Hand-over note after the customer visit

The customer sells household appliances and wants a robot vacuum cleaner for dry floors, for people who are out all day and have both hard floors and short carpet. Plan for 30,000 a year.

What they need:
- It must get under furniture with 105 mm of room. The rigid body may be 370 mm across at most and weigh up to 3.5 kg empty.
- 2,200 Pa of suction, no more than 40 W drawn at full suction, and two hours of cleaning at the lowest setting.
- It travels at 0.25 m/s or faster and crosses door sills of 12 mm with a rounded edge.
- It holds 0.2 kg of dirt in at least 0.4 litres. The owner empties it without tipping the robot over, and clears hair from whatever turns on the floor without tools.
- It picks up dirt along skirting boards, 20 mm beyond its own sides.
- It cleans in orderly lanes, also in dark rooms, and never falls down stairs.
- A touch of 10 N head-on against furniture must be noticed. Contact at the sides counts too.
- At most 65 dB(A) at one metre.

It has to use the customer's existing charging dock. This gives 19 V at 1.2 A through two contacts that press up from below, 80 mm apart and 54 mm behind the robot's front edge. Each needs a flat of at least 17 x 14 mm. The dock sends out an infrared beacon.

The maker is a plastics moulder with its own assembly benches. Moulds should open straight, with side slides only where nothing else works. Assembly is by hand with ordinary screwdrivers, and motors and electronics modules are bought in tested.

## Design

**1. What the brief loads**

With 3.0 kg as the mass budget and 0.2 kg of dirt, the floor carries 3.2 × 9.81 = 31 N. I take 80 % of that on the drive wheels, 12.5 N each. The hardest moment is a 12 mm sill. The rest is endurance, air and knocks.

**2. A round body that turns within itself**

A square-fronted body at the 370 mm limit has corners 262 mm from its middle, so it needs 523 mm to turn. A round one frees itself from any corner it has entered. I choose 335 mm across, 336 mm over the front rub strip. The wheels stand 235 mm apart and only 10 mm behind the centre, and a caster runs 117.5 mm ahead of them.

**3. Dirt over the axle, weight in the nose**

The bin lies between the wheels, its deep part centred within 1 mm of the axle line, so filling it hardly changes the caster's load. A bin 90 mm behind the axle would take 0.2 × 9.81 × 90 / 117.5 = 1.5 N off the caster.

Battery, blower and scanner have to go behind the axle. Two steel blocks of 44 x 20 x 16 mm in the nose, about 108 g each, answer them. They add 0.216 × 9.81 × 102 / 117.5 = 1.8 N at the caster. That is dead weight, accepted.

**4. Seeing in the dark**

A camera needs light, so a bought laser scanner maps the rooms. Its beam runs at 81 mm, just over the 75 mm top. A fixed cap on three thin legs protects it and brings the height to 95 mm. The turret has no contact switch; its legs have spigots in the collar to take a knock. A furniture edge 81 to 95 mm up clears beam and bumper and hits the cap unnoticed, so the cap must yield and work a switch, with its legs kept off the scanner. What guides it, what springs it back and where the switch sits have still to be worked out.

The lid over the bin hinges at the front, because the cap begins 2.5 mm behind its rear edge. A push latch lifts it.

**5. The whole shell is the bumper**

A front half-bumper would miss contacts at the sides while turning. Here the complete ABS shell floats, trapped by a screwed rim ring. It moves 4 mm back and 2 mm to each side, and works two switches. Two springs of 0.21 N/mm, compressed from 25 to 16 mm, return it. At full travel they give 2 × 0.21 × 13 = 5.5 N. The 45° rear lugs turn a sideways push into a backward one. They are greased with PTFE, or the shell might stick with a switch pressed.

**6. Wheel arms that are gearboxes**

Each wheel hangs on an arm that swings about its motor's axis, so the motor cable barely moves. The arm drops 25°, about 20 mm at the tyre, and a switch then reports a lifted robot.

- Speed: 4,800 rpm through 44/12 × 48/12 × 46/12 = 56.2 gives 85 rpm, or 0.29 m/s on a 32.5 mm radius.
- Torque: climbing 12 mm needs 12.5 N × 25.2 mm = 0.32 N m per wheel. The drive gives 0.13 N m rated and 0.45 N m peak.
- Teeth: the peak puts 0.45 / 0.0161 = 28 N on the last mesh, about 32 MPa in a nylon pinion tooth. Nylon and acetal gears alternate.
- Bearings: the overhung wheel loads its 8 x 8 mm bronze bush with 19 N, or 0.3 MPa.
- Spring: 13 N on the lever gives 4.7 N at the tyre. The arm then leaves its stop only above 8.5 N of thrust. A stronger spring would let the drive jack the body up sooner.

**7. Sweeping**

One roller with V-shaped rows of tufts stands ahead of the wheels. Its bristles reach 21.4 mm from an axis 21 mm up, so they reach 0.4 mm below the wheels. The brush head doesn't float, so pick-up on short carpet is to be tested. An 8 W motor through 6.5:1 turns it at 1,230 rpm with 0.05 N m rated. A guard with two sliding latches frees it without tools. Two side brushes on bought gearmotors (150 rpm, 0.03 N m) reach 192 mm from the centre line.

A screwed-on side brush would need a tool before its hair could be cleared. So two fingers in each polypropylene hub, 1.2 mm thick, snap into a groove in the motor's shaft, while its flats carry the torque. Bending a finger by 0.2 mm takes about 4.4 N and strains it by 2.6 %. With flanks of 30°, a pull of about 9 N frees the brush. Whether that also holds it on rug fringes is to be tested.

**8. Air**

The path is roller tunnel, bin, pleated filter, duct, blower, foam, rear vents. The filter sits before the blower, so only clean air passes the impeller. At 20,000 rpm a 55 mm impeller has a tip speed of 58 m/s. The 2,200 Pa are 0.55 of ρu², which suits a small centrifugal wheel. At rated torque the shaft takes 0.009 N m × 2,094 rad/s = 19 W of the motor's 20 W. A plenum spreads the exhaust over 64 x 31 mm of open foam to quieten it.

**9. Power, sensing and cables**

Four 18650 cells give 14.4 V × 2.6 Ah = 37 Wh. Three cliff sensors look down. Infrared boards behind a dark window find the dock.

Leads run through forks on the roller tunnel and gutters on the wheel hoods to keyed plugs. Sockets that feed motors from the battery don't match a switch or sensor plug. Battery and scanner leads have loops, so both can be plugged in before they are closed up.

**10. How the pieces are made**

- Housings, wheels, bin and most covers: ABS, injection moulded, with 0.6° of draft on hidden walls. At 30,000 a year moulds are the natural choice. Screw bosses inside the shell would be undercut or sink its side, so a separate boss ring is glued in. Side slides remain for openings such as the shell's window recess and vents and the outlets of bin and deck; whether other pieces need them has still to be worked out.
- Window, trim ring, collar and buttons: moulded PC.
- Gears: moulded acetal and nylon, those between motor and output on 2 mm steel pins. The roller gearbox's cover is nylon too.
- Sliding latches, bumper plungers and caster fork: moulded acetal.
- Tyres and bin seal: moulded rubber. Gaskets, foams and scraper: die cut.
- Charging pads: stamped brass, nickel plated. Nose weights: sawn steel. Caster stem: cold headed.
- Bought: motors, blower, scanner, computer, battery, sensors, filter, bushes, bearing and screws. The main and infrared boards must come assembled and tested.

**11. Assembly and service**

1. Build the wheel arms, roller gearbox, roller, guard and caster on the bench.
2. Fit pads, cliff sensors, caster, weights, computer, switches and side gearmotors to the chassis.
3. Add the roller drive, arms with hoods and springs, then the blower, exhaust foam and cover.
4. Fit the roller, guard and main board; plug in the cables.
5. Build the deck with duct, bin, lid, top panel and scanner; plug it in and screw it on from below.
6. Lower the shell, screw on the rim ring, fit the turret cap.
7. Add side brushes, battery and hatch.

Ordinary screwdrivers fit all screws but the side gearmotors' four, whose hexagon sockets must become cross recesses (ISO 7046). The owner lifts the bin from above. The battery is behind two screws, and each side brush pulls off by hand.

**12. Check against the brief**

| Target | Verdict |
|---|---|
| Height 105 mm | met, 95 mm |
| Width 370 mm | met, 336 mm |
| Mass 3.5 kg | to be weighed; the budget is 3.0 kg |
| 2,200 Pa | to be tested; the blower is rated at just 2,200 Pa, so any leakage counts. It needs a stronger one, sized from measured leakage, which takes more power |
| 40 W at full suction | likely missed, to be tested; the ratings of blower, roller, side brushes, scanner and computer come to 33.5 W, without wheel drives and losses. With motors 80 % (blower) and 65 % (roller) efficient, 19 / 0.8 + 8 / 0.65 + 5.5 = 41.6 W, and the wheel drives, the main board and the stronger blower add to that, so the controller slows the roller at full suction, at some cost on carpet; the measured draw sets how far. Roller, wheel drives, board and the new blower's extra draw share 40 − 23.8 − 5.5 = 10.7 W, and the blower must be chosen within that |
| Two hours | to be tested; average draw must stay below 18.7 W. At its rating the roller draws 8 / 0.65 = 12.3 W, which with 5.5 W for side brushes, scanner and computer leaves 0.9 W for blower, wheel drives and main board, so the controller slows the roller here too |
| 0.25 m/s | met at rated motor speed, 0.29 m/s |
| 12 mm sill | to be tested; the rim's edge clears 13.8 mm and the peak torque suffices, but grip, the small caster and the side brush hubs, only 4.2 mm above the floor, decide. Squarely on a sharp edge the tyres need a friction of 25.2 / 20.5 = 1.2, more than rubber surely gives; a rounded one needs less. The buyer must name the sill's radius; if grip still falls short, the wheels must grow |
| 0.2 kg, 0.4 litres | met, about 0.5 litres net of the filter |
| Emptying | met, the bin lifts out upward |
| Hair, without tools | missed in part: the roller and the side brushes come out by hand, but the drive wheels are screwed on and the caster is clipped in. The caster and the roller in its fork must snap in and pull out by hand; a catch that lets the stem turn, and jaws in the fork that give for the axle, have still to be worked out. The drive wheels' screws face the inner walls of their wells, so these wheels come off only with the robot opened; may that stay, or must arms and wells be redrawn? That is for the buyer to say |
| 20 mm past the sides | reach met, 24.5 mm; pick-up to be tested |
| Lanes in the dark, stairs | to be tested; the front cliff sensor leaves 147 − 107.5 = 39.5 mm to stop before the caster reaches the edge, and with none at the rear the robot may reverse only over floor just crossed |
| 10 N touch, contact at the sides | missed at the turret cap; for the shell to be tested; head-on the springs leave 4.5 N for switches and friction |
| 65 dB(A) | to be tested |
| Dock | contacts met: pads 80 mm apart, 168.8 − 115 = 53.8 mm behind the front edge, 19.4 x 16 mm flat; the 1.07 A charger leaves 0.13 A of the dock's 1.2 A for the electronics, to be measured; finding the beacon to be tested |

The model below doesn't have the cap's switch, the snap-in caster, the cross-recessed gearmotor screws and the stronger blower yet. These and the buyer's answers on the drive wheels and the sill's radius hold up its release; slowing the roller is software and doesn't.

design.py (build123d, millimetres) builds the pieces and their assembly, and ends with product, the parts list, where each made piece names the folder of its shop programs. Its other words: bodies: what moves as one, the first standing still; joins: how the copies of a body hold; joints: a tree, each at 0 in the pose drawn; stops: copies that meet at the end of a range; couples: gears, screws, belts and cables; followers: pushed along until they touch; rolls: how it runs on the floor; springs: their two ends; cables: drawn only; order: each copy with the way it comes from, and how far; show: about six seconds of the product at work; along: threaded on before the wire is fixed; limbs: a latch, tab or flap that bends as part of its piece; yearly: how many are made in a year; spec: the ratings, loads, sizes and flows of such a product; drives: what moves each axis; tools: tool points with their payload. Part 1 of 4:

FILE: design.py
"""Robot vacuum cleaner with a laser turret. It faces -y; its left side is +x."""

from functools import cache
from math import acos, asin, atan2, copysign, cos, degrees, hypot, pi, radians, sin, tan

from build123d import *


CUT = Mode.SUBTRACT
SIDES = (1, -1)  # left, right
DRAFT = 0.6  # degrees, on all hidden walls, ribs and bosses
LEAN = tan(radians(DRAFT))
WALL, THIN, RIB = 2.5, 2.0, 1.4
PILOT_29, CLEAR_29, BOSS_29 = 2.3, 3.3, 5.8  # thread-forming screw 2.9
PILOT_22, CLEAR_22, BOSS_22 = 1.7, 2.5, 4.6  # thread-forming screw 2.2
GATE_ROOM = 0.4  # end play at that end of a gear's hub which bears the gate's scar

# ---- Shell: it floats all round the body and is the bumper
BODY_R, HEIGHT, TOP_Z = 167.5, 95, 75
SHELL_Z, SHELL_WALL, SHELL_DRAFT, SHOULDER_R, SHOULDER_DROP = 14.7, 2.4, 1.5, 7, 1
MOUTH_R, FLANGE_Z = 148.3, 72.75
BUMP_TRAVEL, BUMP_SIDE, BUMP_ANGLE = 4, 2, 33  # back, to each side, and where its switches stand
RIM_Z, RIM_INNER_R, RIM_SCREW_R, RIM_SEAT = 12, 153, 163.5, 1.7
RIM_BEVEL_R, RIM_EDGE_Z, RIM_STEP_R, RIM_STEP_Z, RIM_BOSS_H = 158, 13.8, 161.1, 14.25, 11
RIM_ANGLES = [s * a for a in (16, 44, 81, 108, 135, 162) for s in SIDES]
RIM_NOTCH_ANGLES = [s * a for a in (33, 90, 131) for s in SIDES]
LUG_L, LUG_T, LUG_TOP, LEAD_IN, GUIDE_Y, GUIDE_D = 12, 2.4, 25, 2.5, 159.4, 4
LUGS = [(BUMP_ANGLE, BUMP_TRAVEL * cos(radians(BUMP_ANGLE))), (90, BUMP_SIDE), (135, 0)]  # angle, gap to the chassis at rest
BUMP_SWING = degrees(BUMP_SIDE / GUIDE_Y)
WINDOW_Z, WINDOW_HALF, WINDOW_ANGLE, WINDOW_DEPTH, WINDOW_T, WINDOW_FLARE = 43, 11.6, 64, 2.1, 1.7, 0.4
BACKING_T, BACKING_Z, BACKING_ANGLE = 1.4, 28, 72
STRIP_Z, STRIP_H, STRIP_T, STRIP_ANGLE = 21.5, 8.5, 1.5, 58
VENT_W, VENT_H, VENT_ZS = 60, 2.8, (26, 31, 36, 41, 46)
SOUND_X, SOUND_W = 56, 24  # slots for the speaker and the cooling air
PLUNGER_X, PLUNGER_Y, PLUNGER_Z, PLUNGER_FREE = 24, -160.8, 67.3, 0.8
PLUNGER_L, PLUNGER_W, PLUNGER_H, PLUNGER_HEAD_W, BUMP_SPRING_D, BUMP_SPRING_L, TROUGH_Y = 16, 3, 6, 7.4, 5.5, 16, -155
BUMP_SPRING_Y, TROUGH_Z = PLUNGER_Y + PLUNGER_L, PLUNGER_Z - PLUNGER_H / 2 - 0.1

# ---- Chassis
FLOOR_Z, FLAT_R, BEVEL_R, LEDGE_Z, CHASSIS_R, CHASSIS_TOP = 9, 134, 148, 15, 157, 28
INSIDE_Z, ROOT_Z = FLOOR_Z + WALL, FLOOR_Z + 1
DECK_SCREWS = [(s * x, y) for x, y in ((62, -128), (115, 59)) for s in SIDES]
CUP_D, CUP_Z = 7.6, 36
DIMPLES = [(s * 75, 130) for s in SIDES]
PAD_X, PAD_Y, PAD_L, PAD_W, PAD_T, PAD_Z, PAD_TAB_W, PAD_TAB_L, PAD_FLOOR = 40, -115, 21, 16, 0.4, 8, 6, 3.5, 2.3
PAD_RAMP_R, PAD_RAMP_ANGLE = 133, 30
CLIFFS = [(147, 0), (150.5, 62), (150.5, -62)]  # radius, angle from the front
CLIFF_L, CLIFF_W, CLIFF_BEZEL_L, CLIFF_BEZEL_W, CLIFF_H = 16, 5.6, 21, 7, 11
IR_ANGLES, IR_Z, IR_SCREW_R, IR_SCREW_X, IR_W, IR_INNER_R, IR_OUTER_R = (0, 58, -58), 41, 138.5, 7, 22, 134.5, 154.5
BUMP_SWITCH_R, BUMP_SWITCH_Z = 150.6, 31
SWITCH_PITCH, SWITCH_H, SWITCH_TIP, SWITCH_STROKE = 6.5, 5.8, 12, 4.5
BALLAST_X, BALLAST_Y, BALLAST_Z, BALLAST_L, BALLAST_W, BALLAST_H, BALLAST_PITCH = 50, -92, 18, 44, 20, 16, 26
BIN_REST_X = 75

# ---- Battery
HATCH_X0, HATCH_X1, HATCH_Y0, HATCH_Y1 = -41, 97, 46.5, 88
HATCH_SCREWS, HATCH_EAR_D, HATCH_EAR_Z = [(-12, 91), (68, 91)], 9.6, 13.4
HATCH_TAB_XS, HATCH_TAB_W, BAY_LEDGE, BAY_Z = (-10, 66), 12, 1.5, 32
PACK_L, PACK_W, PACK_H, PACK_LEAD, PACK_SOCKET_H = 134, 37, 19.5, (88, 67), 7  # four 18650 cells
PACK_AT = ((HATCH_X0 + HATCH_X1) / 2, (HATCH_Y0 + HATCH_Y1) / 2, FLOOR_Z + THIN)
SPEAKER_AT, SPEAKER_D = (59, 67), 28
COMPUTER_AT, COMPUTER_Z, COMPUTER_L, COMPUTER_W, COMPUTER_HOLE_INSET = (6.5, 71), 39.5, 65, 30, 3.5
COMPUTER_SOCKETS, COMPUTER_SOCKET_H = [(20, -11), (5.5, 3)], 6  # to the main board and to the scanner

# ---- Wheels. An arm's own z runs outward along its pivot and its x toward the axle.
TRACK, AXLE_Y, TYRE_R, TYRE_W, TREAD_H, TREAD_BLOCKS, RIM_R = 235, 10, 32.5, 17, 1.7, 16, 28.5
TYRE_STRETCH, TYRE_KEYS, TYRE_KEY_L, TYRE_KEY_W, TYRE_KEY_H = 0.5, 16, 5, 5, 0.9
WHEEL_STAGES = [(0.5, 12, 44), (0.6, 12, 48), (0.7, 12, 46)]  # module, pinion, wheel
SHIFT = 0.3  # on pinions of 12 teeth, and taken off their wheels
PINION_W, WHEEL_SHAFT_TIP, ROLLER_SHAFT_TIP = 3.8, 6.2, 7
GEAR_US = [sum(m * (a + b) / 2 for m, a, b in WHEEL_STAGES[:k]) for k in (1, 2, 3)]
ARM_L, ARM_X, ARM_DEPTH, ARM_NOSE_R, ARM_END_R, CASE_WALL = GEAR_US[2], 126.9, 12, 14.5, 18.8, 1.6
PIVOT_Z, ARM_DROP = 46, 25
ARM_SLOPE = degrees(asin((PIVOT_Z - TYRE_R) / ARM_L))
PIVOT_Y = AXLE_Y - ARM_L * cos(radians(ARM_SLOPE))
ARM_SCREWS = [(-10.8, 0), (40, 19.2), (40, -19.2)]
SLEEVE_R, SLEEVE_L, TRUNNION_D, SHAFT_D, SHAFT_FLATS, STUB_D, PIN_D, PIN_BOSS_D = 14.2, 22.4, 8, 8, 6, 5, 2, 5
WHEEL_MOTOR_D, WHEEL_MOTOR_L, WHEEL_MOTOR_PITCH = 24.4, 30.8, 17  # size 370
LEVER_R, LEVER_TILT, LEVER_T, LEVER_TIP_R, LEVER_POST_D = 18.8, 12, 3.8, 2.5, 3.9
FINGER_R, FINGER_T, FINGER_TILT = 20.5, 3.2, 32
ARM_SPRING_X, ARM_SPRING_D, ARM_SPRING_WIRE, HOOK_Y = 134, 6, 0.8, 24
LEVER_Y, LEVER_Z = PIVOT_Y - LEVER_R * sin(radians(LEVER_TILT)), PIVOT_Z + LEVER_R * cos(radians(LEVER_TILT))
ARM_SPRING_Y = LEVER_Y + LEVER_POST_D / 2
WELL_X0, WELL_X1, WELL_STEP_X, WELL_FRONT, WELL_STEP_Y, WELL_REAR = 107.5, 143.3, 130, -56.2, 31, 45
WELL_MOUTH_Y, WELL_MOUTH_STEP_Y = -37, 24.5
SADDLES = [(WELL_X0 - 3.5, 2 * SLEEVE_R - 0.2), (WELL_X1 - 1, TRUNNION_D + 0.15)]  # for an arm's trunnions: x, diameter
HOOD_TOP, HOOD_T, HOOD_SCREWS, LEAD_SLOT_X = 68, 1.8, [(109, -66), (140, 41)], 119
HOOD_POST_D, GUTTER_X, GUTTER_Y0, GUTTER_Y1, SPOT_FACE = 5.6, 100.8, -24, 42, 0.8
CROWN_L, CROWN_W = 24, TYRE_W + 2
DROP_SWITCH_AT, DROP_STOP_X = (114.5, -50.15, 24.6), 124.2

# ---- Caster
CASTER_Y, CASTER_TRAIL, CASTER_R, CASTER_W, CASTER_END_R, CASTER_CUP_R = -116, 8.5, 14, 22, 11.6, 24.5
FORK_R, FORK_Z, FORK_HUB_Z, CHEEK_X, CHEEK_T, CASTER_ROOF_Z = 22.5, 29, 34, 11.7, 3, 32.2
FORK_BOW = [(CHEEK_X + 1, -4.5), (16.5, -1), (18, 3), (18, 10.5), (15.5, 15), (CHEEK_X + 1, 17.5)]
FORK_BRIDGE_Y, FORK_BRIDGE_R = -6.3, 26.3
STEM_D, STEM_BUSH_D, STEM_BUSH_L, STEM_FLANGE_D, STEM_FLANGE_T = 3.94, 7, 12, 10, 1.5
STEM_SEAT_Z, STEM_BOSS_Z = FORK_HUB_Z + STEM_FLANGE_T, FORK_HUB_Z + STEM_BUSH_L - 0.5

# ---- Side brushes
BRUSH_X, BRUSH_Y, BRUSH_REACH, BRUSH_ARM_R, BRUSH_ARM_W, BRUSH_HUB_R, BRUSH_PIP_R = 104, -97, 88, 27, 7, 13, 15
BRUSH_ANGLES = (-38, 219)  # where the first arm of each points
DISH_R, BRUSH_BOSS_R, BRUSH_BOSS_Z, BRUSH_HUB_Z, BRUSH_ARM_H = 29.5, 14, 12.5, 4.2, 4.4
GEARMOTOR_D, GEARMOTOR_L, GEARMOTOR_PITCH, BRUSH_SHAFT_D, BRUSH_SHAFT_FLATS, BRUSH_SHAFT_Z = 25, 46, 17, 4, 3, 7.3  # size GM25-130
GEARMOTOR_Z = BRUSH_BOSS_Z + WALL
BRUSH_CATCH_Z, BRUSH_FINGER_W, BRUSH_FINGER_T = 11, 2, 1.2  # the hub's fingers snap into a groove in the shaft
TUFT_D, TUFT_DRILL, TUFT_Z, TUFT_GRIP, TUFT_SLOPE, TUFT_STRANDS, TUFT_FAN, TUFT_KNEE_R, TUFT_T = 2.6, 2.5, 6.3, 8, 3.9, 7, 11, 46, 0.3

# ---- Roller, its tunnel and its guard
# The bristles reach 0.4 below the wheels, and bend by about 0.8 once the weight has taken up the play of arms, caster and tyres.
ROLLER_Y, ROLLER_Z, ROLLER_R, CORE_R, CORE_BORE, CORE_X0, CORE_X1 = -49, 21, 21.4, 10, 12.1, -78.5, 76.8
BRISTLE_X, BRISTLE_PITCH, BRISTLE_TWIST, BRISTLE_ROWS, BRISTLE_COUNT, BRISTLE_GRIP, BRISTLE_APEX = -0.5, 3.75, 6, 3, 20, 3, -17
FIN_R, FIN_T = 14, 2.4
END_CAP_D, END_CAP_T, PLUG_L, SQUARE, SQUARE_L, KEY_W = 30, 1.3, 6, 5, 5.5, 3
BLOCK_X0, BLOCK_X1, BLOCK_W, BEARING_X, ROLLER_SHIFT = -88, -80.8, 14, -86, 4.3
TUNNEL_R, TUNNEL_X1, EAR_Z = 22.8, 81, 19
LOW_END_X, LOW_END_Z = -87.3, ROLLER_Z + BLOCK_W / 2 + 0.1  # the tunnel's right end passes under a wheel's motor
TUNNEL_SCREWS = [(15, -80), (-15, -80), (99.5, -30), (-100.3, -33)]
CHIMNEY_X, CHIMNEY_Y0, CHIMNEY_Y1, CHIMNEY_Z, CHIMNEY_LIP = 34, -45.5, -24.3, 47.1, 4.2
WIRE_FORK_XS, WIRE_FORK_Y, WIRE_FORK_W, WIRE_FORK_Z, WIRE_FORK_TOP = (48, 72, -57), -58.5, 5.4, 59.5, 67.5
GUARD_X0, GUARD_X1, GUARD_Y0, GUARD_Y1, GUARD_Z = -95, 90.5, -74, -7.5, 6.5
GUARD_MID = (GUARD_X0 + GUARD_X1) / 2
GUARD_PLAN = [(GUARD_X0, GUARD_Y1), (GUARD_X0, -65), (-81, GUARD_Y0), (82, GUARD_Y0), (GUARD_X1, -67), (GUARD_X1, GUARD_Y1)]
MOUTH_HALF, MOUTH_Y0, SKID_Y, APRON_HALF, APRON_Y, APRON_Z = 82, -66.4, -56, 84.5, -28.4, 5
SCRAPER_T, SCRAPER_LEAN, SCRAPER_H, SCRAPER_NOTCH = 1.5, 15, 8.7, 4.2  # it reaches the floor, as a ramp for the dirt
TONGUE_XS, TONGUE_W = (28, -32), 6
WIRE_XS, WIRE_D, WIRE_Y0, WIRE_Y1, WIRE_Z = [BRISTLE_X + k * BRISTLE_PITCH for k in (-4.5, 7.5)], 0.8, -69.6, -27.3, 6
POCKET_X0, POCKET_L, LATCH_Y, POCKET_W, KNOB_X = 42.3, 18, -15, 10, 46.5
LATCH_TRAVEL, LATCH_Z, BOLT_NOSE, BOLT_TAIL, LATCH_SPRING_D, LATCH_SPRING_L = 3, 11.1, 9, 5.5, 4, 14
BOLT_RAMP_L, BOLT_RAMP_H = 2.6, 3.8
BLISTER = (90, 106, -60, -38)

# ---- Roller gearbox. Its own z runs along +x, and its x from the roller to the motor.
GEARBOX_X, GEARBOX_SLOPE, GEARBOX_DEPTH, GEARBOX_PLATE, GEARBOX_LID, PIN_L = 81.3, 43, 10, 1.8, 1.6, 14
ROLLER_STAGE, ROLLER_TRAIN = (0.5, 12, 42), (0.7, 14, 24, 26)  # module, then teeth from driver to driven
IDLER_U = ROLLER_TRAIN[0] * (ROLLER_TRAIN[2] + ROLLER_TRAIN[3]) / 2
MIDDLE_U = IDLER_U + ROLLER_TRAIN[0] * (ROLLER_TRAIN[1] + ROLLER_TRAIN[2]) / 2
MOTOR_U = MIDDLE_U + ROLLER_STAGE[0] * (ROLLER_STAGE[1] + ROLLER_STAGE[2]) / 2
GEARBOX_HULL = [(0, 11.8), (MIDDLE_U, 13.2), (MOTOR_U, 12.6)]
GEARBOX_SCREWS, GEARBOX_MOUNTS = [(6, 13.2), (-2, -12.8), (37, 14), (44, -13.8)], [(23.5, 16.4), (23.5, -16.4)]
GEARBOX_PINS, MOUNT_DEPTH, SOCKET_BUSH_Z, SOCKET_BUSH_L = [(IDLER_U, 0), (MIDDLE_U, 0)], 5.2, -0.8, 5
ROLLER_MOTOR_D, ROLLER_MOTOR_L, ROLLER_MOTOR_PITCH, ROLLER_SHAFT_D, SOCKET_D, SOCKET_BOSS_D = 27.7, 38, 16, 2.3, 10, 16  # size 385

# ---- Deck, green ring, top panel, lid and buttons
DECK_R, DECK_Z, DECK_TOP = 153.3, 68.2, 70.6
PANEL_R, PANEL_Z, RING_INNER_R, SEAM = 143, 72.6, 138, 0.7
PANEL_SCREWS, PANEL_BOSS_Z = [(s * x, y) for x, y in ((112, -73), (40, -126), (107, 80.5), (72, 113)) for s in SIDES], 65
LID_A, LID_B, LID_LONG_R, LID_SHORT_R, LID_CORNER_R, LID_Z = 104, 60, 600, 150, 40, 72.8
PUSH_PAD_L, PUSH_PAD_W, PUSH_PAD_T, PUSH_PAD_Y = 35, 21, 1, -2
HINGE_Y, HINGE_Z, HINGE_W, HINGE_PIN_D, HINGE_PIN_L, NECK_R, NECK_T, LID_OPEN = -71, 70.4, 44, 3.6, 3, 11.7, 3.2, 92
LID_STOP_R, LID_STOP_Z = 17.3, 70
PUSH_LATCH_Y, PUSH_LATCH_Z, PUSH_LATCH_D, PUSH_IN, PUSH_OUT = 51.5, 66, 7, 1.5, 8
LID_PUSHED = -degrees(asin(PUSH_IN / (PUSH_LATCH_Y - HINGE_Y)))
POWER_AT, POWER_HOLE = (-82, -35, 64), (13.6, 8.8)  # rocker switch KCD11
BUTTON_X, BUTTON_Y, BUTTON_D, BEZEL_L, BEZEL_W = 14, -116, 16, 49, 21
TACT_H, BUTTON_TRAVEL, BUTTON_STEM_D, BUTTON_FLANGE_Z = 9.5, 0.3, 4, 71.3

# ---- Turret
TURRET_Y, CAP_R, CAP_Z, INLAY_R, INLAY_T, COLLAR_R, COLLAR_INNER_R, COLLAR_TOP = 111, 48.5, 85, 46, 0.8, 45, 33.5, 77
LEG_R, LEG_ANGLES, LEG_SEAT_Z = 37.5, (60, 180, -60), 87.5
LEG_L, LEG_W, LEG_SPIGOT_D = 8.3, 5.6, 4.6
HEAD_R, HEAD_Z, HEAD_TOP, SCANNER_Z, SCANNER_EAR, SCANNER_MOTOR_X, BEAM_Z = 31, 63, 91, 62, 29, 52, 81

# ---- Bin and air path
BIN_X, BIN_Y0, BIN_Y1, BIN_Z, BIN_TOP, BIN_R, BIN_WALL = 96, -20, 41, 16, 67.5, 14.5, 1.6
NOSE_X, NOSE_Y, NOSE_Z, NOSE_R = 66, -50, 49.3, 10
BIN_PLAY, BIN_END_PLAY, GASKET_T, GASKET_GAP, BIN_WELL_Z = 1, 2.5, 3, 2.2, 16.5
GASKET_W, WELL_RIB_YS, GRIP_AT, GRIP_PITCH, GRIP_L, GRIP_W = 3, (-1.5, 22.5), (-12, 1), 28, 34, 16
SEAL_GAP, SEAL_T, SEAL_SQUEEZE, SEAL_H, LIP_H = 1.3, 0.7, 0.25, 3.4, 4
INLET = (-28, 28, -40.5, -29)
OUTLET_X0, OUTLET_X1, OUTLET_Z0, OUTLET_Z1 = -73, -21, 47.5, 57.5
FILTER_X, FILTER_L, FILTER_H, FILTER_T, FILTER_FRAME, PREFILTER_T = -43, 70, 45, 13, 3, 3
CATCH_Y, CATCH_W, CATCH_Z, CATCH_H, LOOP_W = 10.5, 8, 54, 3.5, 14
MAGNET_D, MAGNET_T, BIN_MAGNETS, WELL_RIB_X = 6, 2, [(s * 45, -35) for s in SIDES], 47
REED_MAGNET_AT, REED_OFFSET, REED_L, REED_W, REED_H = (-87, 24), 5, 18, 5, 3.5  # the magnet's pole faces one blade of the reed
REED_AT = (REED_MAGNET_AT[0], REED_MAGNET_AT[1] + REED_OFFSET)
BLOWER_AT, BLOWER_R, BLOWER_Z, BLOWER_TOP, BLOWER_EYE_D, NOZZLE_W, NOZZLE_L = (-80, 82), 33, 24, 42, 26, 22, 48
BLOWER_EAR_R, BLOWER_EAR_ANGLES, BLOWER_POST_Z, MOUNT_T, MOUNT_SQUEEZE = 38, (100, 165, 305), 27, 1.5, 0.3
IMPELLER_D = 55
BLOWER_EAR_Z = BLOWER_POST_Z + MOUNT_T - MOUNT_SQUEEZE
SPIGOT_Z = BLOWER_EAR_Z + THIN + MOUNT_T - MOUNT_SQUEEZE
DUCT_Z, DUCT_PLAN = 44, [(-82, 44), (-16, 44), (-16, 54), (-66, 102), (-99, 102), (-99, 62)]
EXHAUST_X, EXHAUST_Y, EXHAUST_Z, EXHAUST_FOAM_Y, EXHAUST_FOAM_T, EXHAUST_LID_T = 32, 88.8, 42.3, 125, 6, 1.6
EXHAUST_SCREWS = [(s * 35.3, 130) for s in SIDES]

# ---- Main board
BOARD_Z, BOARD_T = 51, 1.6
BOARD_TOP = BOARD_Z + BOARD_T
BOARD_PLAN = [(-54, -139), (54, -139), (54, -99), (41, -99), (41, -73), (-86, -73), (-86, -119), (-54, -119)]
BOARD_SCREWS, BOARD_PROPS = [(-49, -134), (49, -134), (36.5, -78), (-62, -78)], [(s * 18, -106) for s in SIDES]
FRONT_ROW, REAR_ROW, LEFT_ROW, INNER_ROW, RIGHT_ROW, IR_PLUG_R = -134, -78, 49.5, 42, -81.5, 145
PLUGS = {  # upright JST sockets: x, y and the way their pins lie
    "front infrared": (0, FRONT_ROW, 0), "front cliff": (14, FRONT_ROW, 0), "dock": (-12, FRONT_ROW, 0),
    "left bump": (LEFT_ROW, -125, 90), "left brush": (LEFT_ROW, -116.5, 90), "left cliff": (LEFT_ROW, -106, 90),
    "left infrared": (INNER_ROW, -113, 90), "left drop": (INNER_ROW, -102.5, 90), "roller": (30, -108.5, 0),
    "left wheel": (23.5, REAR_ROW, 0), "computer": (9, REAR_ROW, 0), "speaker": (-1.5, REAR_ROW, 0), "battery": (-16, REAR_ROW, 0),
    "switch": (-66, -88, 0), "bin": (-73.8, -88, 0), "right wheel": (-48, REAR_ROW, 0), "blower": (-72.3, REAR_ROW, 0),
    "right drop": (RIGHT_ROW - 1, -80, 90), "right infrared": (RIGHT_ROW, -90.5, 90), "right cliff": (RIGHT_ROW, -103, 90),
    "right brush": (RIGHT_ROW, -113.5, 90), "right bump": (-72, -114.5, 0),
}
PLUG_WAYS = {"battery": 7, "brush": 3, "cliff": 4, "blower": 4, "infrared": 5, "computer": 5, "wheel": 6}  # the rest have two
PH_PITCH, XH_PITCH, XH_PLUGS = 2, 2.5, ("battery", "roller", "blower")  # no socket on the pack's rail takes the plug of a switch or a sensor
CHANNEL_X = 103.8  # in the gutters of the wheels' hoods


# ---------------------------------------------------------------- places


def around(r, angle):
    """The point at radius r, so many degrees from straight ahead toward the left."""
    return (r * sin(radians(angle)), -r * cos(radians(angle)))


def polar(r, angle, centre=(0, 0)):
    return (centre[0] + r * cos(radians(angle)), centre[1] + r * sin(radians(angle)))


def turned(points, angle):
    """Points given straight ahead, swung round the body's axis."""
    return [polar(hypot(x, y), degrees(atan2(y, x)) + angle) for x, y in points]


def paired(points):
    return [(s * x, y) for s in SIDES for x, y in points]


def shell_r(z):
    return BODY_R - (z - SHELL_Z) * tan(radians(SHELL_DRAFT))


def facing(r, angle, z):
    """An upright plane at that radius and angle that looks outward."""
    return Plane((*around(r, angle), z), x_dir=(*polar(1, angle), 0), z_dir=(*around(1, angle), 0))


def arm_plane(side):
    return Plane((side * ARM_X, PIVOT_Y, PIVOT_Z), x_dir=(0, *polar(1, -ARM_SLOPE)), z_dir=(side, 0, 0))


GEARBOX = Plane((GEARBOX_X, ROLLER_Y, ROLLER_Z), x_dir=(0, *polar(1, 180 - GEARBOX_SLOPE)), z_dir=(1, 0, 0))
RIM_SCREWS = [around(RIM_SCREW_R, a) for a in RIM_ANGLES]
BRUSHES = paired([(BRUSH_X, BRUSH_Y)])
GEARMOTOR_SCREWS = [(x + s * GEARMOTOR_PITCH / 2, y) for x, y in BRUSHES for s in SIDES]
IR_SCREWS = [p for a in IR_ANGLES for p in turned(paired([(IR_SCREW_X, -IR_SCREW_R)]), a)]
BALLAST_SCREWS = paired([(BALLAST_X + s * BALLAST_PITCH / 2, BALLAST_Y) for s in SIDES])
BLOWER_SCREWS = [polar(BLOWER_EAR_R, a, BLOWER_AT) for a in BLOWER_EAR_ANGLES]
COMPUTER_HOLES = paired([(COMPUTER_L / 2 - COMPUTER_HOLE_INSET, s * (COMPUTER_W / 2 - COMPUTER_HOLE_INSET)) for s in SIDES])
COMPUTER_SCREWS = [(COMPUTER_AT[0] + x, COMPUTER_AT[1] + y) for x, y in COMPUTER_HOLES]
LEGS = [around(LEG_R, a) for a in LEG_ANGLES]
SCANNER_EARS = paired([(SCANNER_EAR, s * SCANNER_EAR) for s in SIDES])
SWITCH_PLACES = [Pos(s * DROP_SWITCH_AT[0], *DROP_SWITCH_AT[1:]) for s in SIDES] + [Pos(*around(BUMP_SWITCH_R, s * BUMP_ANGLE), BUMP_SWITCH_Z) * Rot(0, 0, 180 + s * BUMP_ANGLE) for s in SIDES]
BRISTLES = [(BRISTLE_X + k * BRISTLE_PITCH, (BRISTLE_APEX + row * 360 // BRISTLE_ROWS + abs(k) * BRISTLE_TWIST) % 360) for row in range(BRISTLE_ROWS) for k in range(-BRISTLE_COUNT, BRISTLE_COUNT + 1)]
FILTER_Y = BIN_Y1 - BIN_WALL - (BIN_TOP - BIN_Z - BIN_WALL) * LEAN  # the bin's rear wall, at its floor
NOZZLE_Y = BLOWER_AT[1] + BLOWER_R - NOZZLE_W / 2 - 0.2
SCRAPER = Pos(GUARD_MID, APRON_Y, FLOOR_Z) * Rot(-SCRAPER_LEAN, 0, 0) * Pos(0, 0, -0.5) * Rot(90, 0, 0)  # its y runs up the apron's face


def at_turret(points):
    return [(x, y + TURRET_Y) for x, y in points]


# ---------------------------------------------------------------- sketches


def discs(points, d, z=0, plane=Plane.XY):
    with BuildSketch(plane.offset(z)) as sketch:
        with Locations(*points):
            Circle(d / 2)
    return sketch.sketch


def disc(d, z=0, at=(0, 0), plane=Plane.XY):
    return discs([at], d, z, plane)


def rects(points, length, width, z=0, r=0, angle=0, plane=Plane.XY):
    with BuildSketch(plane.offset(z)) as sketch:
        with Locations(*points):
            if r:
                RectangleRounded(length, width, r, rotation=angle)
            else:
                Rectangle(length, width, rotation=angle)
    return sketch.sketch


def rect(x0, x1, y0, y1, z=0, r=0, plane=Plane.XY):
    return rects([((x0 + x1) / 2, (y0 + y1) / 2)], abs(x1 - x0), abs(y1 - y0), z, r, plane=plane)


def oval(length, width, z=0, at=(0, 0), angle=0, plane=Plane.XY):
    with BuildSketch(plane.offset(z)) as sketch:
        with Locations(at):
            SlotOverall(length, width, rotation=angle)
    return sketch.sketch


def outline(points, z=0, r=0, grow=0, plane=Plane.XY):
    """A polygon, grown by so much all round, with corners of radius r."""
    clockwise = sum((b[0] - a[0]) * (b[1] + a[1]) for a, b in zip(points, [*points[1:], points[0]])) > 0
    with BuildSketch(plane.offset(z)) as sketch:
        Polygon(*(points[::-1] if clockwise else points), align=None)
        if grow:
            offset(amount=grow, kind=Kind.INTERSECTION)
        if r:
            fillet(sketch.vertices(), r)
    return sketch.sketch


def section(*points, angle=0):
    """(r, z) points to revolve, standing so many degrees from +x."""
    return outline(points, plane=Plane.XZ.rotated((0, 0, angle)))


def hull(stations, z=0, grow=0):
    """The outline round circles (x, radius) that lie in a row."""
    rings = [(x, r + grow) for x, r in stations]
    with BuildSketch(Plane.XY.offset(z)) as sketch:
        for (xa, ra), (xb, rb) in zip(rings, rings[1:]):
            a = degrees(acos((ra - rb) / (xb - xa)))
            Polygon(polar(ra, -a, (xa, 0)), polar(rb, -a, (xb, 0)), polar(rb, a, (xb, 0)), polar(ra, a, (xa, 0)), align=None)
        for x, r in rings:
            with Locations((x, 0)):
                Circle(r)
    return sketch.sketch


def teeth(module, count, z, shift=0, gap_first=False):
    """Involute teeth of 20 degrees with backlash for mouldings; a tooth, or a gap, points along +x."""
    pitch_r, pressure = module * count / 2, radians(20)
    base_r, tip_r, root_r = pitch_r * cos(pressure), pitch_r + module * (1 + shift), pitch_r - module * (1.25 - shift)
    start_r = max(base_r, root_r)

    def half(r):
        roll = acos(min(1, base_r / r))
        return degrees((pi / 2 + 2 * shift * tan(pressure) - 0.1) / count + tan(pressure) - pressure - tan(roll) + roll)

    flank = (start_r, (start_r + tip_r) / 2, tip_r)
    with BuildSketch(Plane.XY.offset(z)) as sketch:
        edges = []
        for k in range(count):
            a = (k + 0.5 * gap_first) * 360 / count
            rise, fall = ([polar(r, a + s * half(r)) for r in flank] for s in (-1, 1))
            edges += [Edge.make_three_point_arc(*rise), Edge.make_line(rise[2], fall[2]), Edge.make_three_point_arc(*fall[::-1])]
            b = a + 360 / count - half(start_r)
            floor = [fall[0], *([polar(root_r, a + half(start_r)), polar(root_r, b)] if root_r < start_r else []), polar(start_r, b)]
            edges += [Edge.make_line(p, q) for p, q in zip(floor, floor[1:])]
        add(Face(Wire(edges)))
    return sketch.sketch


def lid_plan(z, grow=0):
    """Four bowed sides with round corners."""
    with BuildSketch(Plane.XY.offset(z)) as sketch:
        Rectangle(3 * LID_A, 3 * LID_B)
        for a, half, r in ((90, LID_B, LID_LONG_R), (270, LID_B, LID_LONG_R), (0, LID_A, LID_SHORT_R), (180, LID_A, LID_SHORT_R)):
            with Locations(Pos(*polar(half - r, a)) * Rot(0, 0, a + 180)):
                Circle(r + grow, mode=Mode.INTERSECT)
        fillet(sketch.vertices(), LID_CORNER_R + grow)
    return sketch.sketch


def well_plan(side, z, grow=0):
    """A wheel's well: the tyre inboard, the arm outboard."""
    points = [(WELL_X0, WELL_FRONT), (WELL_X1, WELL_FRONT), (WELL_X1, WELL_STEP_Y), (WELL_STEP_X, WELL_STEP_Y), (WELL_STEP_X, WELL_REAR), (WELL_X0, WELL_REAR)]
    return outline([(side * x, y) for x, y in points], z, r=2.5 if grow > 1 else 1, grow=grow)


def tunnel_plan(z, grow=0):
    points = [(GUARD_X0, GUARD_Y1), *GUARD_PLAN[1:3], (TUNNEL_X1, GUARD_Y0), (TUNNEL_X1, GUARD_Y1)]
    return outline(points, z, grow=grow)


def tunnel_arch(r, bottom):
    """The tunnel's section, on its right end: a half round on drafted walls."""
    with BuildSketch(Plane.YZ.offset(GUARD_X0 - 5)) as sketch:
        with BuildLine():
            ends = [polar(r, a, (ROLLER_Y, ROLLER_Z)) for a in (DRAFT, 180 - DRAFT)]
            feet = [(y + s * (z - bottom) * LEAN, bottom) for (y, z), s in zip(ends, SIDES)]
            ThreePointArc(ends[0], (ROLLER_Y, ROLLER_Z + r), ends[1])
            Polyline(ends[1], feet[1], feet[0], ends[0])
        make_face()
    return sketch.sketch


def bin_plan(z, grow=0, well=False):
    """The deep part of the bin at height z, on walls that lean in from its rim. Its well also has room for the latches and the gasket."""
    g = grow - (BIN_TOP - z) * LEAN
    x, rear = (BIN_X + BIN_END_PLAY - BIN_PLAY, BIN_Y1 + GASKET_GAP - BIN_PLAY) if well else (BIN_X, BIN_Y1)
    return rect(-x - g, x + g, BIN_Y0 - g, rear + g, z, BIN_R + g)


def nose_plan(z, grow=0):
    g = grow - (BIN_TOP - z) * LEAN
    return rect(-NOSE_X - g, NOSE_X + g, NOSE_Y - g, 10, z, NOSE_R + g)


def exhaust_plan(z, grow, reach=CHASSIS_R - 0.4):
    return clipped(rect(-EXHAUST_X - grow, EXHAUST_X + grow, EXHAUST_Y - grow, 2 * BODY_R, z), reach, z)


def flatted(d, across, z):
    """A round with two flats."""
    with BuildSketch(Plane.XY.offset(z)) as sketch:
        Circle(d / 2)
        Rectangle(across, d + 2, mode=Mode.INTERSECT)
    return sketch.sketch


def clipped(shape, r, z):
    """What lies of a flat sketch within radius r of the body's axis."""
    with BuildSketch(Plane.XY.offset(z)) as sketch:
        add(shape)
        Circle(r, mode=Mode.INTERSECT)
    return sketch.sketch


def extrude_drafted(sketch, amount, taper=DRAFT, mode=Mode.ADD):
    """An extrusion that narrows as it goes, with true planes and cones whichever way it runs."""
    solids = []
    for face in sketch.faces():
        place = Plane(face.center(), z_dir=face.normal_at()).location
        flat = place.inverse() * face
        solid = Solid.extrude_taper(flat, flat.normal_at() * abs(amount), taper)
        solids.append(place * (solid if solid.center().Z * amount > 0 else solid.mirror(Plane.XY)))
    add(solids, mode=mode)


def pilots(points, d, z, depth):
    """Cored holes for thread-forming screws, a little over size at the mouth."""
    extrude_drafted(discs(points, d + 0.1, z), amount=depth, mode=CUT)


def bore(d, z0, z1, at=(0, 0), leads=(0.3, 0)):
    """A plain hole, with a lead-in at z0 and at z1."""
    r, (low, high) = d / 2, leads
    wall = [*([(r + low, z0), (r, z0 + low)] if low else [(r, z0)]), *([(r, z1 - high), (r + high, z1)] if high else [(r, z1)])]
    profile = outline([(0, z0), *wall, (0, z1)], plane=Plane((*at, 0), x_dir=(1, 0, 0), z_dir=(0, -1, 0)))
    revolve(profile, Axis((*at, 0), (0, 0, 1)), mode=CUT)


def seat(d, mouth, floor, at=(0, 0)):
    """The seat of a bush of diameter d: a drafted bore with a lead-in, and six straight crush ribs that are 0.1 tight."""
    extrude_drafted(disc(d + 0.2 + 2 * abs(mouth - floor) * LEAN, mouth, at), amount=floor - mouth, mode=CUT)
    for a in range(0, 360, 60):
        extrude(discs([polar(d / 2 + 0.45, a, at)], 1, mouth), amount=floor - mouth)
    extrude_drafted(disc(d + 0.8, mouth, at), amount=copysign(0.7, floor - mouth), taper=35, mode=CUT)


def knurl(d, z, length):
    """Straight teeth rolled into a steel pin, which bite into the plastic round it."""
    extrude(outline([polar(d / 2 + (0.04 if k % 2 else -0.04), 15 * k) for k in range(24)], z), amount=length)


def snap_arms(x, panel, width, length):
    """On a part that goes down through a panel: a spring arm at each end, with a barb under the panel."""
    extrude(rects(paired([(x, 0)]), 2.8, width + 0.8), amount=-length, mode=CUT)
    arm = [(0, -0.4), (0, -panel - 0.05), (0.6, -panel - 0.05), (0, -panel - 3), (0, -length), (-1.5, -length), (-1.5, 1 - length), (-0.7, 1.5 - length), (-0.7, -0.4)]
    for s in SIDES:
        extrude(outline([(s * (x + u), z) for u, z in arm], plane=Plane.XZ), amount=width / 2, both=True)


def switch_holes(k):
    """Hole k of each microswitch, with the height of its seat."""
    return [tuple((place * Pos(k * SWITCH_PITCH / 2, 0, 0)).position) for place in SWITCH_PLACES]


def posts():
    """The chassis's screw posts: places, top, diameter, pilot hole and its depth."""
    return [
        (BOARD_SCREWS, BOARD_Z, BOSS_29 - 0.4, PILOT_29, 19),
        (paired(HOOD_SCREWS), PIVOT_Z, HOOD_POST_D, PILOT_29, 19),
        (EXHAUST_SCREWS, EXHAUST_Z, BOSS_22, PILOT_22, 9),
        (IR_SCREWS[2:], IR_Z, BOSS_22 - 0.2, PILOT_22, 13),
        (IR_SCREWS[:2], IR_Z, BOSS_22 - 0.2, PILOT_22, 6.5),
        (TUNNEL_SCREWS, EAR_Z, BOSS_29, PILOT_29, 8),
        (BALLAST_SCREWS, BALLAST_Z, BOSS_29 + 0.6, PILOT_29, 7),
        (BLOWER_SCREWS, SPIGOT_Z, BOSS_22, PILOT_22, 13),
        *[([(x, y)], z, BOSS_22 - 0.2, PILOT_22, 9) for x, y, z in switch_holes(1)],
    ]


# ---------------------------------------------------------------- the floating shell


def vent_slots():
    return rects([(0, z) for z in VENT_ZS], VENT_W, VENT_H, plane=facing(172, 180, 0))


def sound_slots():
    return rects(paired([(SOUND_X, z) for z in VENT_ZS[1:]]), SOUND_W, VENT_H, plane=facing(163, 180, 0))


@cache
def make_shell():
    bore_z = FLANGE_Z - 1
    floor_r = shell_r(WINDOW_Z) - WINDOW_DEPTH
    with BuildPart() as shell:
        with BuildSketch(Plane.XZ) as wall:
            corner = (shell_r(TOP_Z - SHOULDER_DROP), TOP_Z - SHOULDER_DROP)
            Polygon((BODY_R - SHELL_WALL, SHELL_Z), (BODY_R, SHELL_Z), corner, (MOUTH_R, TOP_Z), (MOUTH_R, FLANGE_Z), (DECK_R + BUMP_TRAVEL + 0.3, FLANGE_Z), (shell_r(bore_z) - SHELL_WALL, bore_z), align=None)
            for x, z, r in ((*corner, SHOULDER_R), (shell_r(bore_z) - SHELL_WALL, bore_z, SHOULDER_R - SHELL_WALL), (MOUTH_R, TOP_Z, 0.4)):
                fillet(wall.vertices().sort_by_distance((x, z, 0))[0], r)
        revolve(axis=Axis.Z)
        # slot for the window, with round, bevelled ends
        flare = [(floor_r + k, WINDOW_HALF + k * WINDOW_FLARE) for k in (-0.85, 4)]
        revolve(section(*[(r, WINDOW_Z - h) for r, h in flare], *[(r, WINDOW_Z + h) for r, h in flare[::-1]], angle=-90 - WINDOW_ANGLE), Axis.Z, 2 * WINDOW_ANGLE, mode=CUT)
        for s in SIDES:
            loft([disc(2 * h - 0.1, plane=facing(r, s * WINDOW_ANGLE, WINDOW_Z)) for r, h in flare], mode=CUT)
            loft([disc(2 * (WINDOW_HALF + k), plane=facing(floor_r + k + 1.5, s * (WINDOW_ANGLE + 0.9), WINDOW_Z)) for k in (-3, 3)], mode=CUT)
        # wall behind the window, with an opening for each infrared board
        top = TOP_Z - 3.5
        revolve(section(*[(shell_r(z) - WINDOW_DEPTH - t, z) for t, z in ((BACKING_T, BACKING_Z), (0, BACKING_Z), (0, top - 1), (BACKING_T, top))], angle=-90 - BACKING_ANGLE), Axis.Z, 2 * BACKING_ANGLE)
        for a in IR_ANGLES:
            revolve(section(*[(shell_r(z) - WINDOW_DEPTH - t, z) for t, z in ((2, SHELL_Z), (-0.05, SHELL_Z), (-0.05, IR_Z + 10), (2, IR_Z + 10))], angle=a - 94), Axis.Z, 8, mode=CUT)
        # notches that find the boss ring
        extrude_drafted(discs(RIM_SCREWS, BOSS_22 + 0.3, SHELL_Z), amount=RIM_BOSS_H, mode=CUT)
        extrude(disc(2 * COLLAR_R + 1, DECK_TOP, (0, TURRET_Y)), amount=6, mode=CUT)
        # slots for the exhaust and for the sound
        for slots in (vent_slots(), sound_slots()):
            extrude_drafted(slots, amount=-15, mode=CUT)
    return shell.part


@cache
def make_boss_ring():
    """Takes the rim's screws. It is glued into the shell, where bosses would be undercut or sink the side"""
    top, inner, sweep = SHELL_Z + RIM_BOSS_H, RIM_SCREW_R - 0.2, 2 * max(RIM_ANGLES)
    outer = [(shell_r(z) - SHELL_WALL - 0.05, z) for z in (SHELL_Z, top)]
    with BuildPart() as ring:
        revolve(section((inner, SHELL_Z), *outer, (inner + RIM_BOSS_H * LEAN, top), angle=-90 - sweep / 2), Axis.Z, sweep)
        extrude_drafted(discs(RIM_SCREWS, BOSS_22 + 0.2, SHELL_Z), amount=RIM_BOSS_H)
        pilots(RIM_SCREWS, PILOT_22, SHELL_Z, RIM_BOSS_H)
    return ring.part


@cache
def make_rim():
    """Its bevel lifts the nose over a sill. The shell's flange carries it, clear of the chassis's ledge."""
    # the faces of its rear lugs and its pin are greased for life with PTFE grease, so that the shell centres itself
    top = [(BODY_R, SHELL_Z - 0.4), (BODY_R - 0.4, SHELL_Z), (RIM_STEP_R + 0.2, SHELL_Z), (RIM_STEP_R, RIM_STEP_Z), (RIM_INNER_R, RIM_STEP_Z)]
    with BuildPart() as rim:
        revolve(section((RIM_INNER_R, RIM_Z), (RIM_BEVEL_R, RIM_Z), (BODY_R - 0.4, RIM_EDGE_Z), *top), Axis.Z)
        extrude(discs(BRUSHES, 2 * (BRUSH_BOSS_R + BUMP_TRAVEL + 1), RIM_Z), amount=5, mode=CUT)
        extrude(discs(BRUSHES, 2 * BRUSH_ARM_R - 6, RIM_Z), amount=0.5, mode=CUT)
        for r, a in CLIFFS:
            extrude(rects([around(r + 2, a)], CLIFF_BEZEL_L + 11, CLIFF_BEZEL_W + 5, RIM_Z, 2, a), amount=5, mode=CUT)
        for a in RIM_NOTCH_ANGLES:
            extrude(rects([around(RIM_INNER_R, a)], 15, 2.4, RIM_Z, 0.8, a), amount=5, mode=CUT)
        # lugs that meet the chassis's wall: the front pair ends a bump, the middle pair a push from the side, and the
        # rear pair centres the shell and turns that push into a move back; the pin keeps it from turning
        for a, gap in LUGS:
            for s in SIDES:
                at = [around(CHASSIS_R + gap + LUG_T / 2 + 0.02, s * a)]
                extrude_drafted(rects(at, LUG_L, LUG_T, RIM_STEP_Z, 0, s * a), amount=LUG_TOP - RIM_STEP_Z)
                extrude_drafted(rects(at, LUG_L - 0.3, LUG_T - 0.3, LUG_TOP, 0, s * a), amount=LEAD_IN, taper=17)
        extrude_drafted(disc(GUIDE_D, RIM_STEP_Z, (0, GUIDE_Y)), amount=LUG_TOP - RIM_STEP_Z)
        extrude_drafted(disc(GUIDE_D - 0.3, LUG_TOP, (0, GUIDE_Y)), amount=LEAD_IN, taper=17)
        extrude(discs(RIM_SCREWS, 4.8, RIM_Z), amount=RIM_SEAT, mode=CUT)
        extrude(discs(RIM_SCREWS, CLEAR_22 + 0.1, RIM_Z), amount=5, mode=CUT)
    return rim.part


def make_bumper_plunger():
    """Captive in the deck with its spring. Its nose, on the origin, slides on the inside of the shell; nose and shank have PTFE grease"""
    half = PLUNGER_H / 2
    with BuildPart() as plunger:
        extrude(oval(PLUNGER_L, PLUNGER_W, 0, (0, PLUNGER_L / 2), 90), amount=half, both=True)
        extrude(rects([(0, PLUNGER_L - THIN / 2)], PLUNGER_HEAD_W, THIN), amount=half, both=True)
        extrude(disc(3.4, -PLUNGER_L, plane=Plane.XZ), amount=-3.5)
        extrude(outline([(0, 0.5), (2, half), (0, half)], plane=Plane.YZ), amount=PLUNGER_W, both=True, mode=CUT)
    return plunger.part


@cache
def make_window():
    flare = [(161, WINDOW_HALF - 0.7), (169, WINDOW_HALF + 0.1)]  # radius, half height
    with BuildPart() as window:
        revolve(section(*[(r, WINDOW_Z - h) for r, h in flare], *[(r, WINDOW_Z + h) for r, h in flare[::-1]], angle=-90 - WINDOW_ANGLE), Axis.Z, 2 * WINDOW_ANGLE)
        for s in SIDES:
            loft([disc(2 * h - 0.1, plane=facing(r, s * WINDOW_ANGLE, WINDOW_Z)) for r, h in flare])
        revolve(section(*[(shell_r(z) - WINDOW_DEPTH + t, z) for t, z in ((0.03, 25), (WINDOW_T, 25), (WINDOW_T, 60), (0.03, 60))], angle=90), Axis.Z, mode=Mode.INTERSECT)
    return window.part


@cache
def make_rub_strip():
    low, high = STRIP_Z, STRIP_Z + STRIP_H
    with BuildPart() as strip:
        revolve(section((shell_r(low) + 0.03, low), (shell_r(low) + STRIP_T, low), (shell_r(high) + STRIP_T, high - 0.5), (shell_r(high) + STRIP_T - 0.5, high), (shell_r(high) + 0.03, high), angle=-90 - STRIP_ANGLE), Axis.Z, 2 * STRIP_ANGLE)
    return strip.part


# ---------------------------------------------------------------- the chassis


def plinths():
    """They carry the charging pads; a ramp leads each over a sill."""
    rise = (BEVEL_R - PAD_RAMP_R) * tan(radians(PAD_RAMP_ANGLE))
    with BuildPart() as pair:
        for s in SIDES:
            plinth = [(s * (PAD_X + x), PAD_Y + y) for x, y in ((-14, 12), (14.5, 12), (14.5, -12), (-14, -20))]
            extrude_drafted(outline(plinth, INSIDE_Z + 0.5, 2.5), amount=PAD_Z - INSIDE_Z - 0.5, taper=3)
        revolve(section((PAD_RAMP_R, PAD_Z), (BEVEL_R, PAD_Z), (BEVEL_R, PAD_Z + rise), angle=90), Axis.Z, mode=CUT)
    return pair.part

@cache
def make_chassis():
    ledge_top, out = LEDGE_Z + WALL, (CHASSIS_TOP - LEDGE_Z) * LEAN
    bay = (HATCH_X0 + BAY_LEDGE, HATCH_X1 - BAY_LEDGE, HATCH_Y0 + BAY_LEDGE, HATCH_Y1 - BAY_LEDGE)
    caster = (0, CASTER_Y)
    with BuildPart() as chassis:
        # the exhaust's duct: the blower's nozzle lies in a notch, and a plenum spreads its air over the foam, which stands between ribs
        extrude_drafted(exhaust_plan(ROOT_Z, THIN + 0.2), amount=EXHAUST_Z - ROOT_Z)
        extrude_drafted(exhaust_plan(EXHAUST_Z, (EXHAUST_Z - ROOT_Z) * LEAN, BODY_R), amount=ROOT_Z - EXHAUST_Z, mode=CUT)
        extrude_drafted(rects([(-EXHAUST_X - 1, NOZZLE_Y)], 4, NOZZLE_W + 1.2, EXHAUST_Z), amount=BLOWER_Z - 0.3 - EXHAUST_Z, mode=CUT)
        ribs = paired([(EXHAUST_X - 1, EXHAUST_FOAM_Y + s * (EXHAUST_FOAM_T / 2 + 0.9)) for s in SIDES])
        extrude_drafted(rects(ribs, 4.4, 1.8, ROOT_Z), amount=EXHAUST_Z - 2 - ROOT_Z)
        for s in SIDES:
            extrude_drafted(well_plan(s, ROOT_Z, THIN + (PIVOT_Z - ROOT_Z) * LEAN), amount=PIVOT_Z - ROOT_Z)
            extrude_drafted(well_plan(s, PIVOT_Z), amount=FLOOR_Z - PIVOT_Z, mode=CUT)
        # the backs of all that is sunk into the underside
        extrude_drafted(clipped(discs(BRUSHES, 2 * (DISH_R + 1.5)), CHASSIS_R - 1, ROOT_Z), amount=ledge_top - ROOT_Z)
        for r, a in CLIFFS:
            extrude_drafted(rects([around(r - 0.5, a)], CLIFF_BEZEL_L + 5, CLIFF_BEZEL_W + 4, ROOT_Z, 2, a), amount=ledge_top - ROOT_Z)
        extrude_drafted(disc(2 * (CASTER_CUP_R + THIN), ROOT_Z, caster), amount=CASTER_ROOF_Z + WALL - ROOT_Z)
        extrude_drafted(disc(STEM_FLANGE_D + 5, CASTER_ROOF_Z, caster), amount=STEM_SEAT_Z + THIN - CASTER_ROOF_Z)
        extrude_drafted(disc(STEM_BUSH_D + 4.4, STEM_SEAT_Z, caster), amount=STEM_BOSS_Z - STEM_SEAT_Z)
        extrude_drafted(discs(DECK_SCREWS, CUP_D + 2 * THIN + 0.6, ROOT_Z), amount=CUP_Z + WALL + 1.2 - ROOT_Z)
        extrude_drafted(rect(bay[0] - WALL, bay[1] + WALL, bay[2] - WALL, bay[3] + WALL, ROOT_Z, 4), amount=BAY_Z + WALL - ROOT_Z)
        extrude_drafted(discs(HATCH_SCREWS, HATCH_EAR_D + 5, ROOT_Z), amount=HATCH_EAR_Z + THIN - ROOT_Z)
        extrude_drafted(discs(HATCH_SCREWS, BOSS_29 + 0.4, HATCH_EAR_Z), amount=9)
        # posts, props and ribs
        for points, top, d, _, _ in posts():
            extrude_drafted(discs(points, d + 2 * (top - ROOT_Z) * LEAN, ROOT_Z), amount=top - ROOT_Z)
        for x, y, z in switch_holes(-1):
            extrude_drafted(disc(4.2, ROOT_Z, (x, y)), amount=z - ROOT_Z)
            extrude(disc(2.1, z, (x, y)), amount=3)
        for a in (0, 60, 120):
            extrude_drafted(rects(BLOWER_SCREWS, 9.4, RIB + 0.2, ROOT_Z, angle=a), amount=BLOWER_POST_Z - ROOT_Z)
        extrude_drafted(discs(BOARD_PROPS, 4, CASTER_ROOF_Z), amount=BOARD_Z - CASTER_ROOF_Z)
        extrude_drafted(rects(paired([(x, y - copysign(5, y)) for x, y in HOOD_SCREWS]), RIB + 0.6, 7, ROOT_Z), amount=PIVOT_Z - 4 - ROOT_Z)
        extrude_drafted(rects([(x, 21) for x in (-BIN_REST_X, 0, BIN_REST_X)], RIB + 0.2, 34, ROOT_Z), amount=BIN_Z - ROOT_Z)
        extrude_drafted(rects([(x, 114) for x in (-50, 50)], RIB + 0.2, 53, ROOT_Z), amount=6)
        extrude_drafted(discs(COMPUTER_SCREWS, BOSS_22 + 0.2, BAY_Z + WALL), amount=COMPUTER_Z - BAY_Z - WALL)
        extrude(disc(SPEAKER_D + 3.4, BAY_Z + WALL, SPEAKER_AT), amount=2.5)
        extrude(disc(SPEAKER_D + 0.4, BAY_Z + WALL, SPEAKER_AT), amount=2.5, mode=CUT)
        # the bevelled tray that all these stand in
        revolve(section((FLAT_R - 3, FLOOR_Z), (BODY_R, FLOOR_Z), (BODY_R, LEDGE_Z + 1.2), (BEVEL_R, LEDGE_Z + 1.2), (FLAT_R - 0.7, FLOOR_Z + 0.9), angle=90), Axis.Z, mode=CUT)
        revolve(section((0, FLOOR_Z), (FLAT_R, FLOOR_Z), (BEVEL_R, LEDGE_Z), (CHASSIS_R, LEDGE_Z), (CHASSIS_R + out, CHASSIS_TOP), (CHASSIS_R - THIN + out, CHASSIS_TOP), (CHASSIS_R - THIN, ledge_top), (BEVEL_R - 0.5, ledge_top), (FLAT_R - 0.5, INSIDE_Z), (0, INSIDE_Z), angle=90), Axis.Z)
        # fork for the rim's pin
        extrude_drafted(rects(paired([(GUIDE_D / 2 + 1.3, CHASSIS_R + 2.8)]), 2.4, 8.6, CHASSIS_TOP), amount=LEDGE_Z + 0.6 - CHASSIS_TOP)
        # wheel wells, with the saddles of the arms and the stops that end their drop
        for s in SIDES:
            mouth = [(WELL_X0, WELL_MOUTH_Y), (WELL_X1, WELL_MOUTH_Y), (WELL_X1, WELL_MOUTH_STEP_Y), (WELL_STEP_X, WELL_MOUTH_STEP_Y), (WELL_STEP_X, WELL_REAR), (WELL_X0, WELL_REAR)]
            extrude_drafted(outline([(s * x, y) for x, y in mouth], ledge_top, 1.5, -0.5), amount=FLOOR_Z - ledge_top, mode=CUT)
            tip = polar(FINGER_R - FINGER_T / 2, FINGER_TILT - ARM_DROP - 90, (PIVOT_Y, PIVOT_Z))
            stop_y = tip[0] - FINGER_T / 2 - 0.1
            extrude_drafted(rect(s * (DROP_STOP_X - 1.2), s * (DROP_STOP_X + 1.2), WELL_FRONT - 0.5, stop_y + 0.17, INSIDE_Z), amount=tip[1] + 0.5 - INSIDE_Z)
            for x, d in SADDLES:
                extrude(disc(d, s * x, (PIVOT_Y, PIVOT_Z), Plane.YZ), amount=s * 4.5, mode=CUT)
            extrude_drafted(rects([(s * LEAD_SLOT_X, WELL_FRONT - 1)], 4.4, 5, PIVOT_Z), amount=DROP_SWITCH_AT[2] - PIVOT_Z, mode=CUT)
        # side brushes: a dish round a hollow boss that seats the gearmotor
        extrude_drafted(discs(BRUSHES, 2 * DISH_R + 1, FLOOR_Z - 1), amount=LEDGE_Z - FLOOR_Z + 0.6, taper=20, mode=CUT)
        extrude_drafted(discs(BRUSHES, 2 * BRUSH_BOSS_R, LEDGE_Z + 1), amount=BRUSH_BOSS_Z - LEDGE_Z - 1, taper=2)
        extrude_drafted(discs(BRUSHES, GEARMOTOR_D + 0.4, ledge_top + 0.5), amount=GEARMOTOR_Z - ledge_top - 0.5, mode=CUT)
        extrude(discs(BRUSHES, 7.3, BRUSH_BOSS_Z), amount=WALL, mode=CUT)
        extrude(discs(GEARMOTOR_SCREWS, 3.3, BRUSH_BOSS_Z), amount=WALL, mode=CUT)
        extrude_drafted(discs(GEARMOTOR_SCREWS, 6.72, BRUSH_BOSS_Z), amount=1.86, taper=45, mode=CUT)
        # plinths of the charging pads
        add(plinths())
        for s in SIDES:
            extrude_drafted(rects([(s * (PAD_X + 0.3), PAD_Y)], PAD_L + 2.8, PAD_W + 2, LEDGE_Z, 1), amount=PAD_Z + PAD_FLOOR - LEDGE_Z, mode=CUT)
        extrude(rects(paired([(PAD_X + k * (PAD_L - 0.9) / 2, PAD_Y) for k in SIDES]), 1.3, PAD_TAB_W + 0.4, PAD_Z), amount=PAD_FLOOR, mode=CUT)
        # caster
        extrude_drafted(disc(2 * CASTER_CUP_R, PAD_Z, caster), amount=CASTER_ROOF_Z - PAD_Z, mode=CUT)
        extrude_drafted(disc(2 * CASTER_CUP_R + 1.8, FLOOR_Z, caster), amount=1.2, taper=45, mode=CUT)
        extrude_drafted(disc(STEM_FLANGE_D + 0.6, CASTER_ROOF_Z, caster), amount=STEM_SEAT_Z - CASTER_ROOF_Z, mode=CUT)
        seat(STEM_BUSH_D, STEM_SEAT_Z, STEM_BOSS_Z, caster)
        # cliff sensors
        for r, a in CLIFFS:
            extrude_drafted(rects([around(r, a)], CLIFF_BEZEL_L + 0.8, CLIFF_BEZEL_W + 0.6, FLOOR_Z, 1.5, a), amount=LEDGE_Z - FLOOR_Z, mode=CUT)
            extrude(rects([around(r, a)], CLIFF_L + 0.3, CLIFF_W + 0.3, LEDGE_Z, 0, a), amount=WALL, mode=CUT)
        # roller opening, and the blister under its gearbox
        extrude_drafted(rect(*BLISTER, FLOOR_Z, 2), amount=-2.2, taper=10)
        extrude(rect(BLISTER[0] - 1, BLISTER[1] - 8, BLISTER[2] + 2, BLISTER[3] - 2, INSIDE_Z), amount=-WALL - 0.3, mode=CUT)
        extrude_drafted(outline(GUARD_PLAN, LEDGE_Z + 3, 1.5, 0.5), amount=GUARD_Z - LEDGE_Z - 3, mode=CUT)
        # battery bay
        extrude(rect(HATCH_X0 - 0.2, HATCH_X1 + 0.2, HATCH_Y0 - 0.2, HATCH_Y1 + 0.2, FLOOR_Z, 3), amount=THIN, mode=CUT)
        extrude_drafted(rect(*bay, FLOOR_Z, 1.5), amount=BAY_Z - FLOOR_Z, mode=CUT)
        extrude_drafted(discs(HATCH_SCREWS, HATCH_EAR_D + 0.6, FLOOR_Z), amount=HATCH_EAR_Z - FLOOR_Z, mode=CUT)
        pilots(HATCH_SCREWS, PILOT_29, HATCH_EAR_Z, 9)
        extrude_drafted(rects([(x, HATCH_Y0 + 0.3) for x in HATCH_TAB_XS], HATCH_TAB_W + 1.6, 5, BAY_Z + WALL), amount=INSIDE_Z - BAY_Z - WALL, mode=CUT)
        extrude(rects([(x, HATCH_Y0 + 1.3) for x in HATCH_TAB_XS], HATCH_TAB_W + 1, 3, FLOOR_Z), amount=WALL, mode=CUT)
        extrude(rects([PACK_LEAD], 9, 23, BAY_Z, 1), amount=WALL, mode=CUT)
        pilots(COMPUTER_SCREWS, PILOT_22, COMPUTER_Z, -5.8)
        # recessed screws of the deck, and the posts' pilot holes
        extrude_drafted(discs(DECK_SCREWS, CUP_D, FLOOR_Z), amount=CUP_Z - FLOOR_Z, mode=CUT)
        extrude(discs(DECK_SCREWS, CLEAR_29 + 0.1, CUP_Z), amount=WALL, mode=CUT)
        extrude(discs(DECK_SCREWS, 8.8, CUP_Z + WALL), amount=2, mode=CUT)
        extrude(discs(DIMPLES, 5, LEDGE_Z - 1), amount=2, mode=CUT)
        for points, top, _, pilot, depth in posts():
            pilots(points, pilot, top, -depth)
    return chassis.part


@cache
def make_hatch():
    tab_z = INSIDE_Z + 0.1
    with BuildPart() as hatch:
        extrude(rect(HATCH_X0, HATCH_X1, HATCH_Y0, HATCH_Y1, FLOOR_Z, 3), amount=THIN)
        extrude_drafted(discs(HATCH_SCREWS, HATCH_EAR_D, FLOOR_Z), amount=HATCH_EAR_Z - FLOOR_Z)
        extrude(discs(HATCH_SCREWS, 6.2, FLOOR_Z), amount=WALL, mode=CUT)
        extrude(discs(HATCH_SCREWS, CLEAR_29 + 0.1, FLOOR_Z), amount=5, mode=CUT)
        # tabs that hook over the floor
        extrude(rects([(x, HATCH_Y0 + 0.8) for x in HATCH_TAB_XS], HATCH_TAB_W, 1.6, FLOOR_Z + THIN), amount=tab_z + 1.6 - FLOOR_Z - THIN)
        extrude(rects([(x, HATCH_Y0 - 1.2) for x in HATCH_TAB_XS], HATCH_TAB_W, 2.4, tab_z), amount=1.6)
    return hatch.part
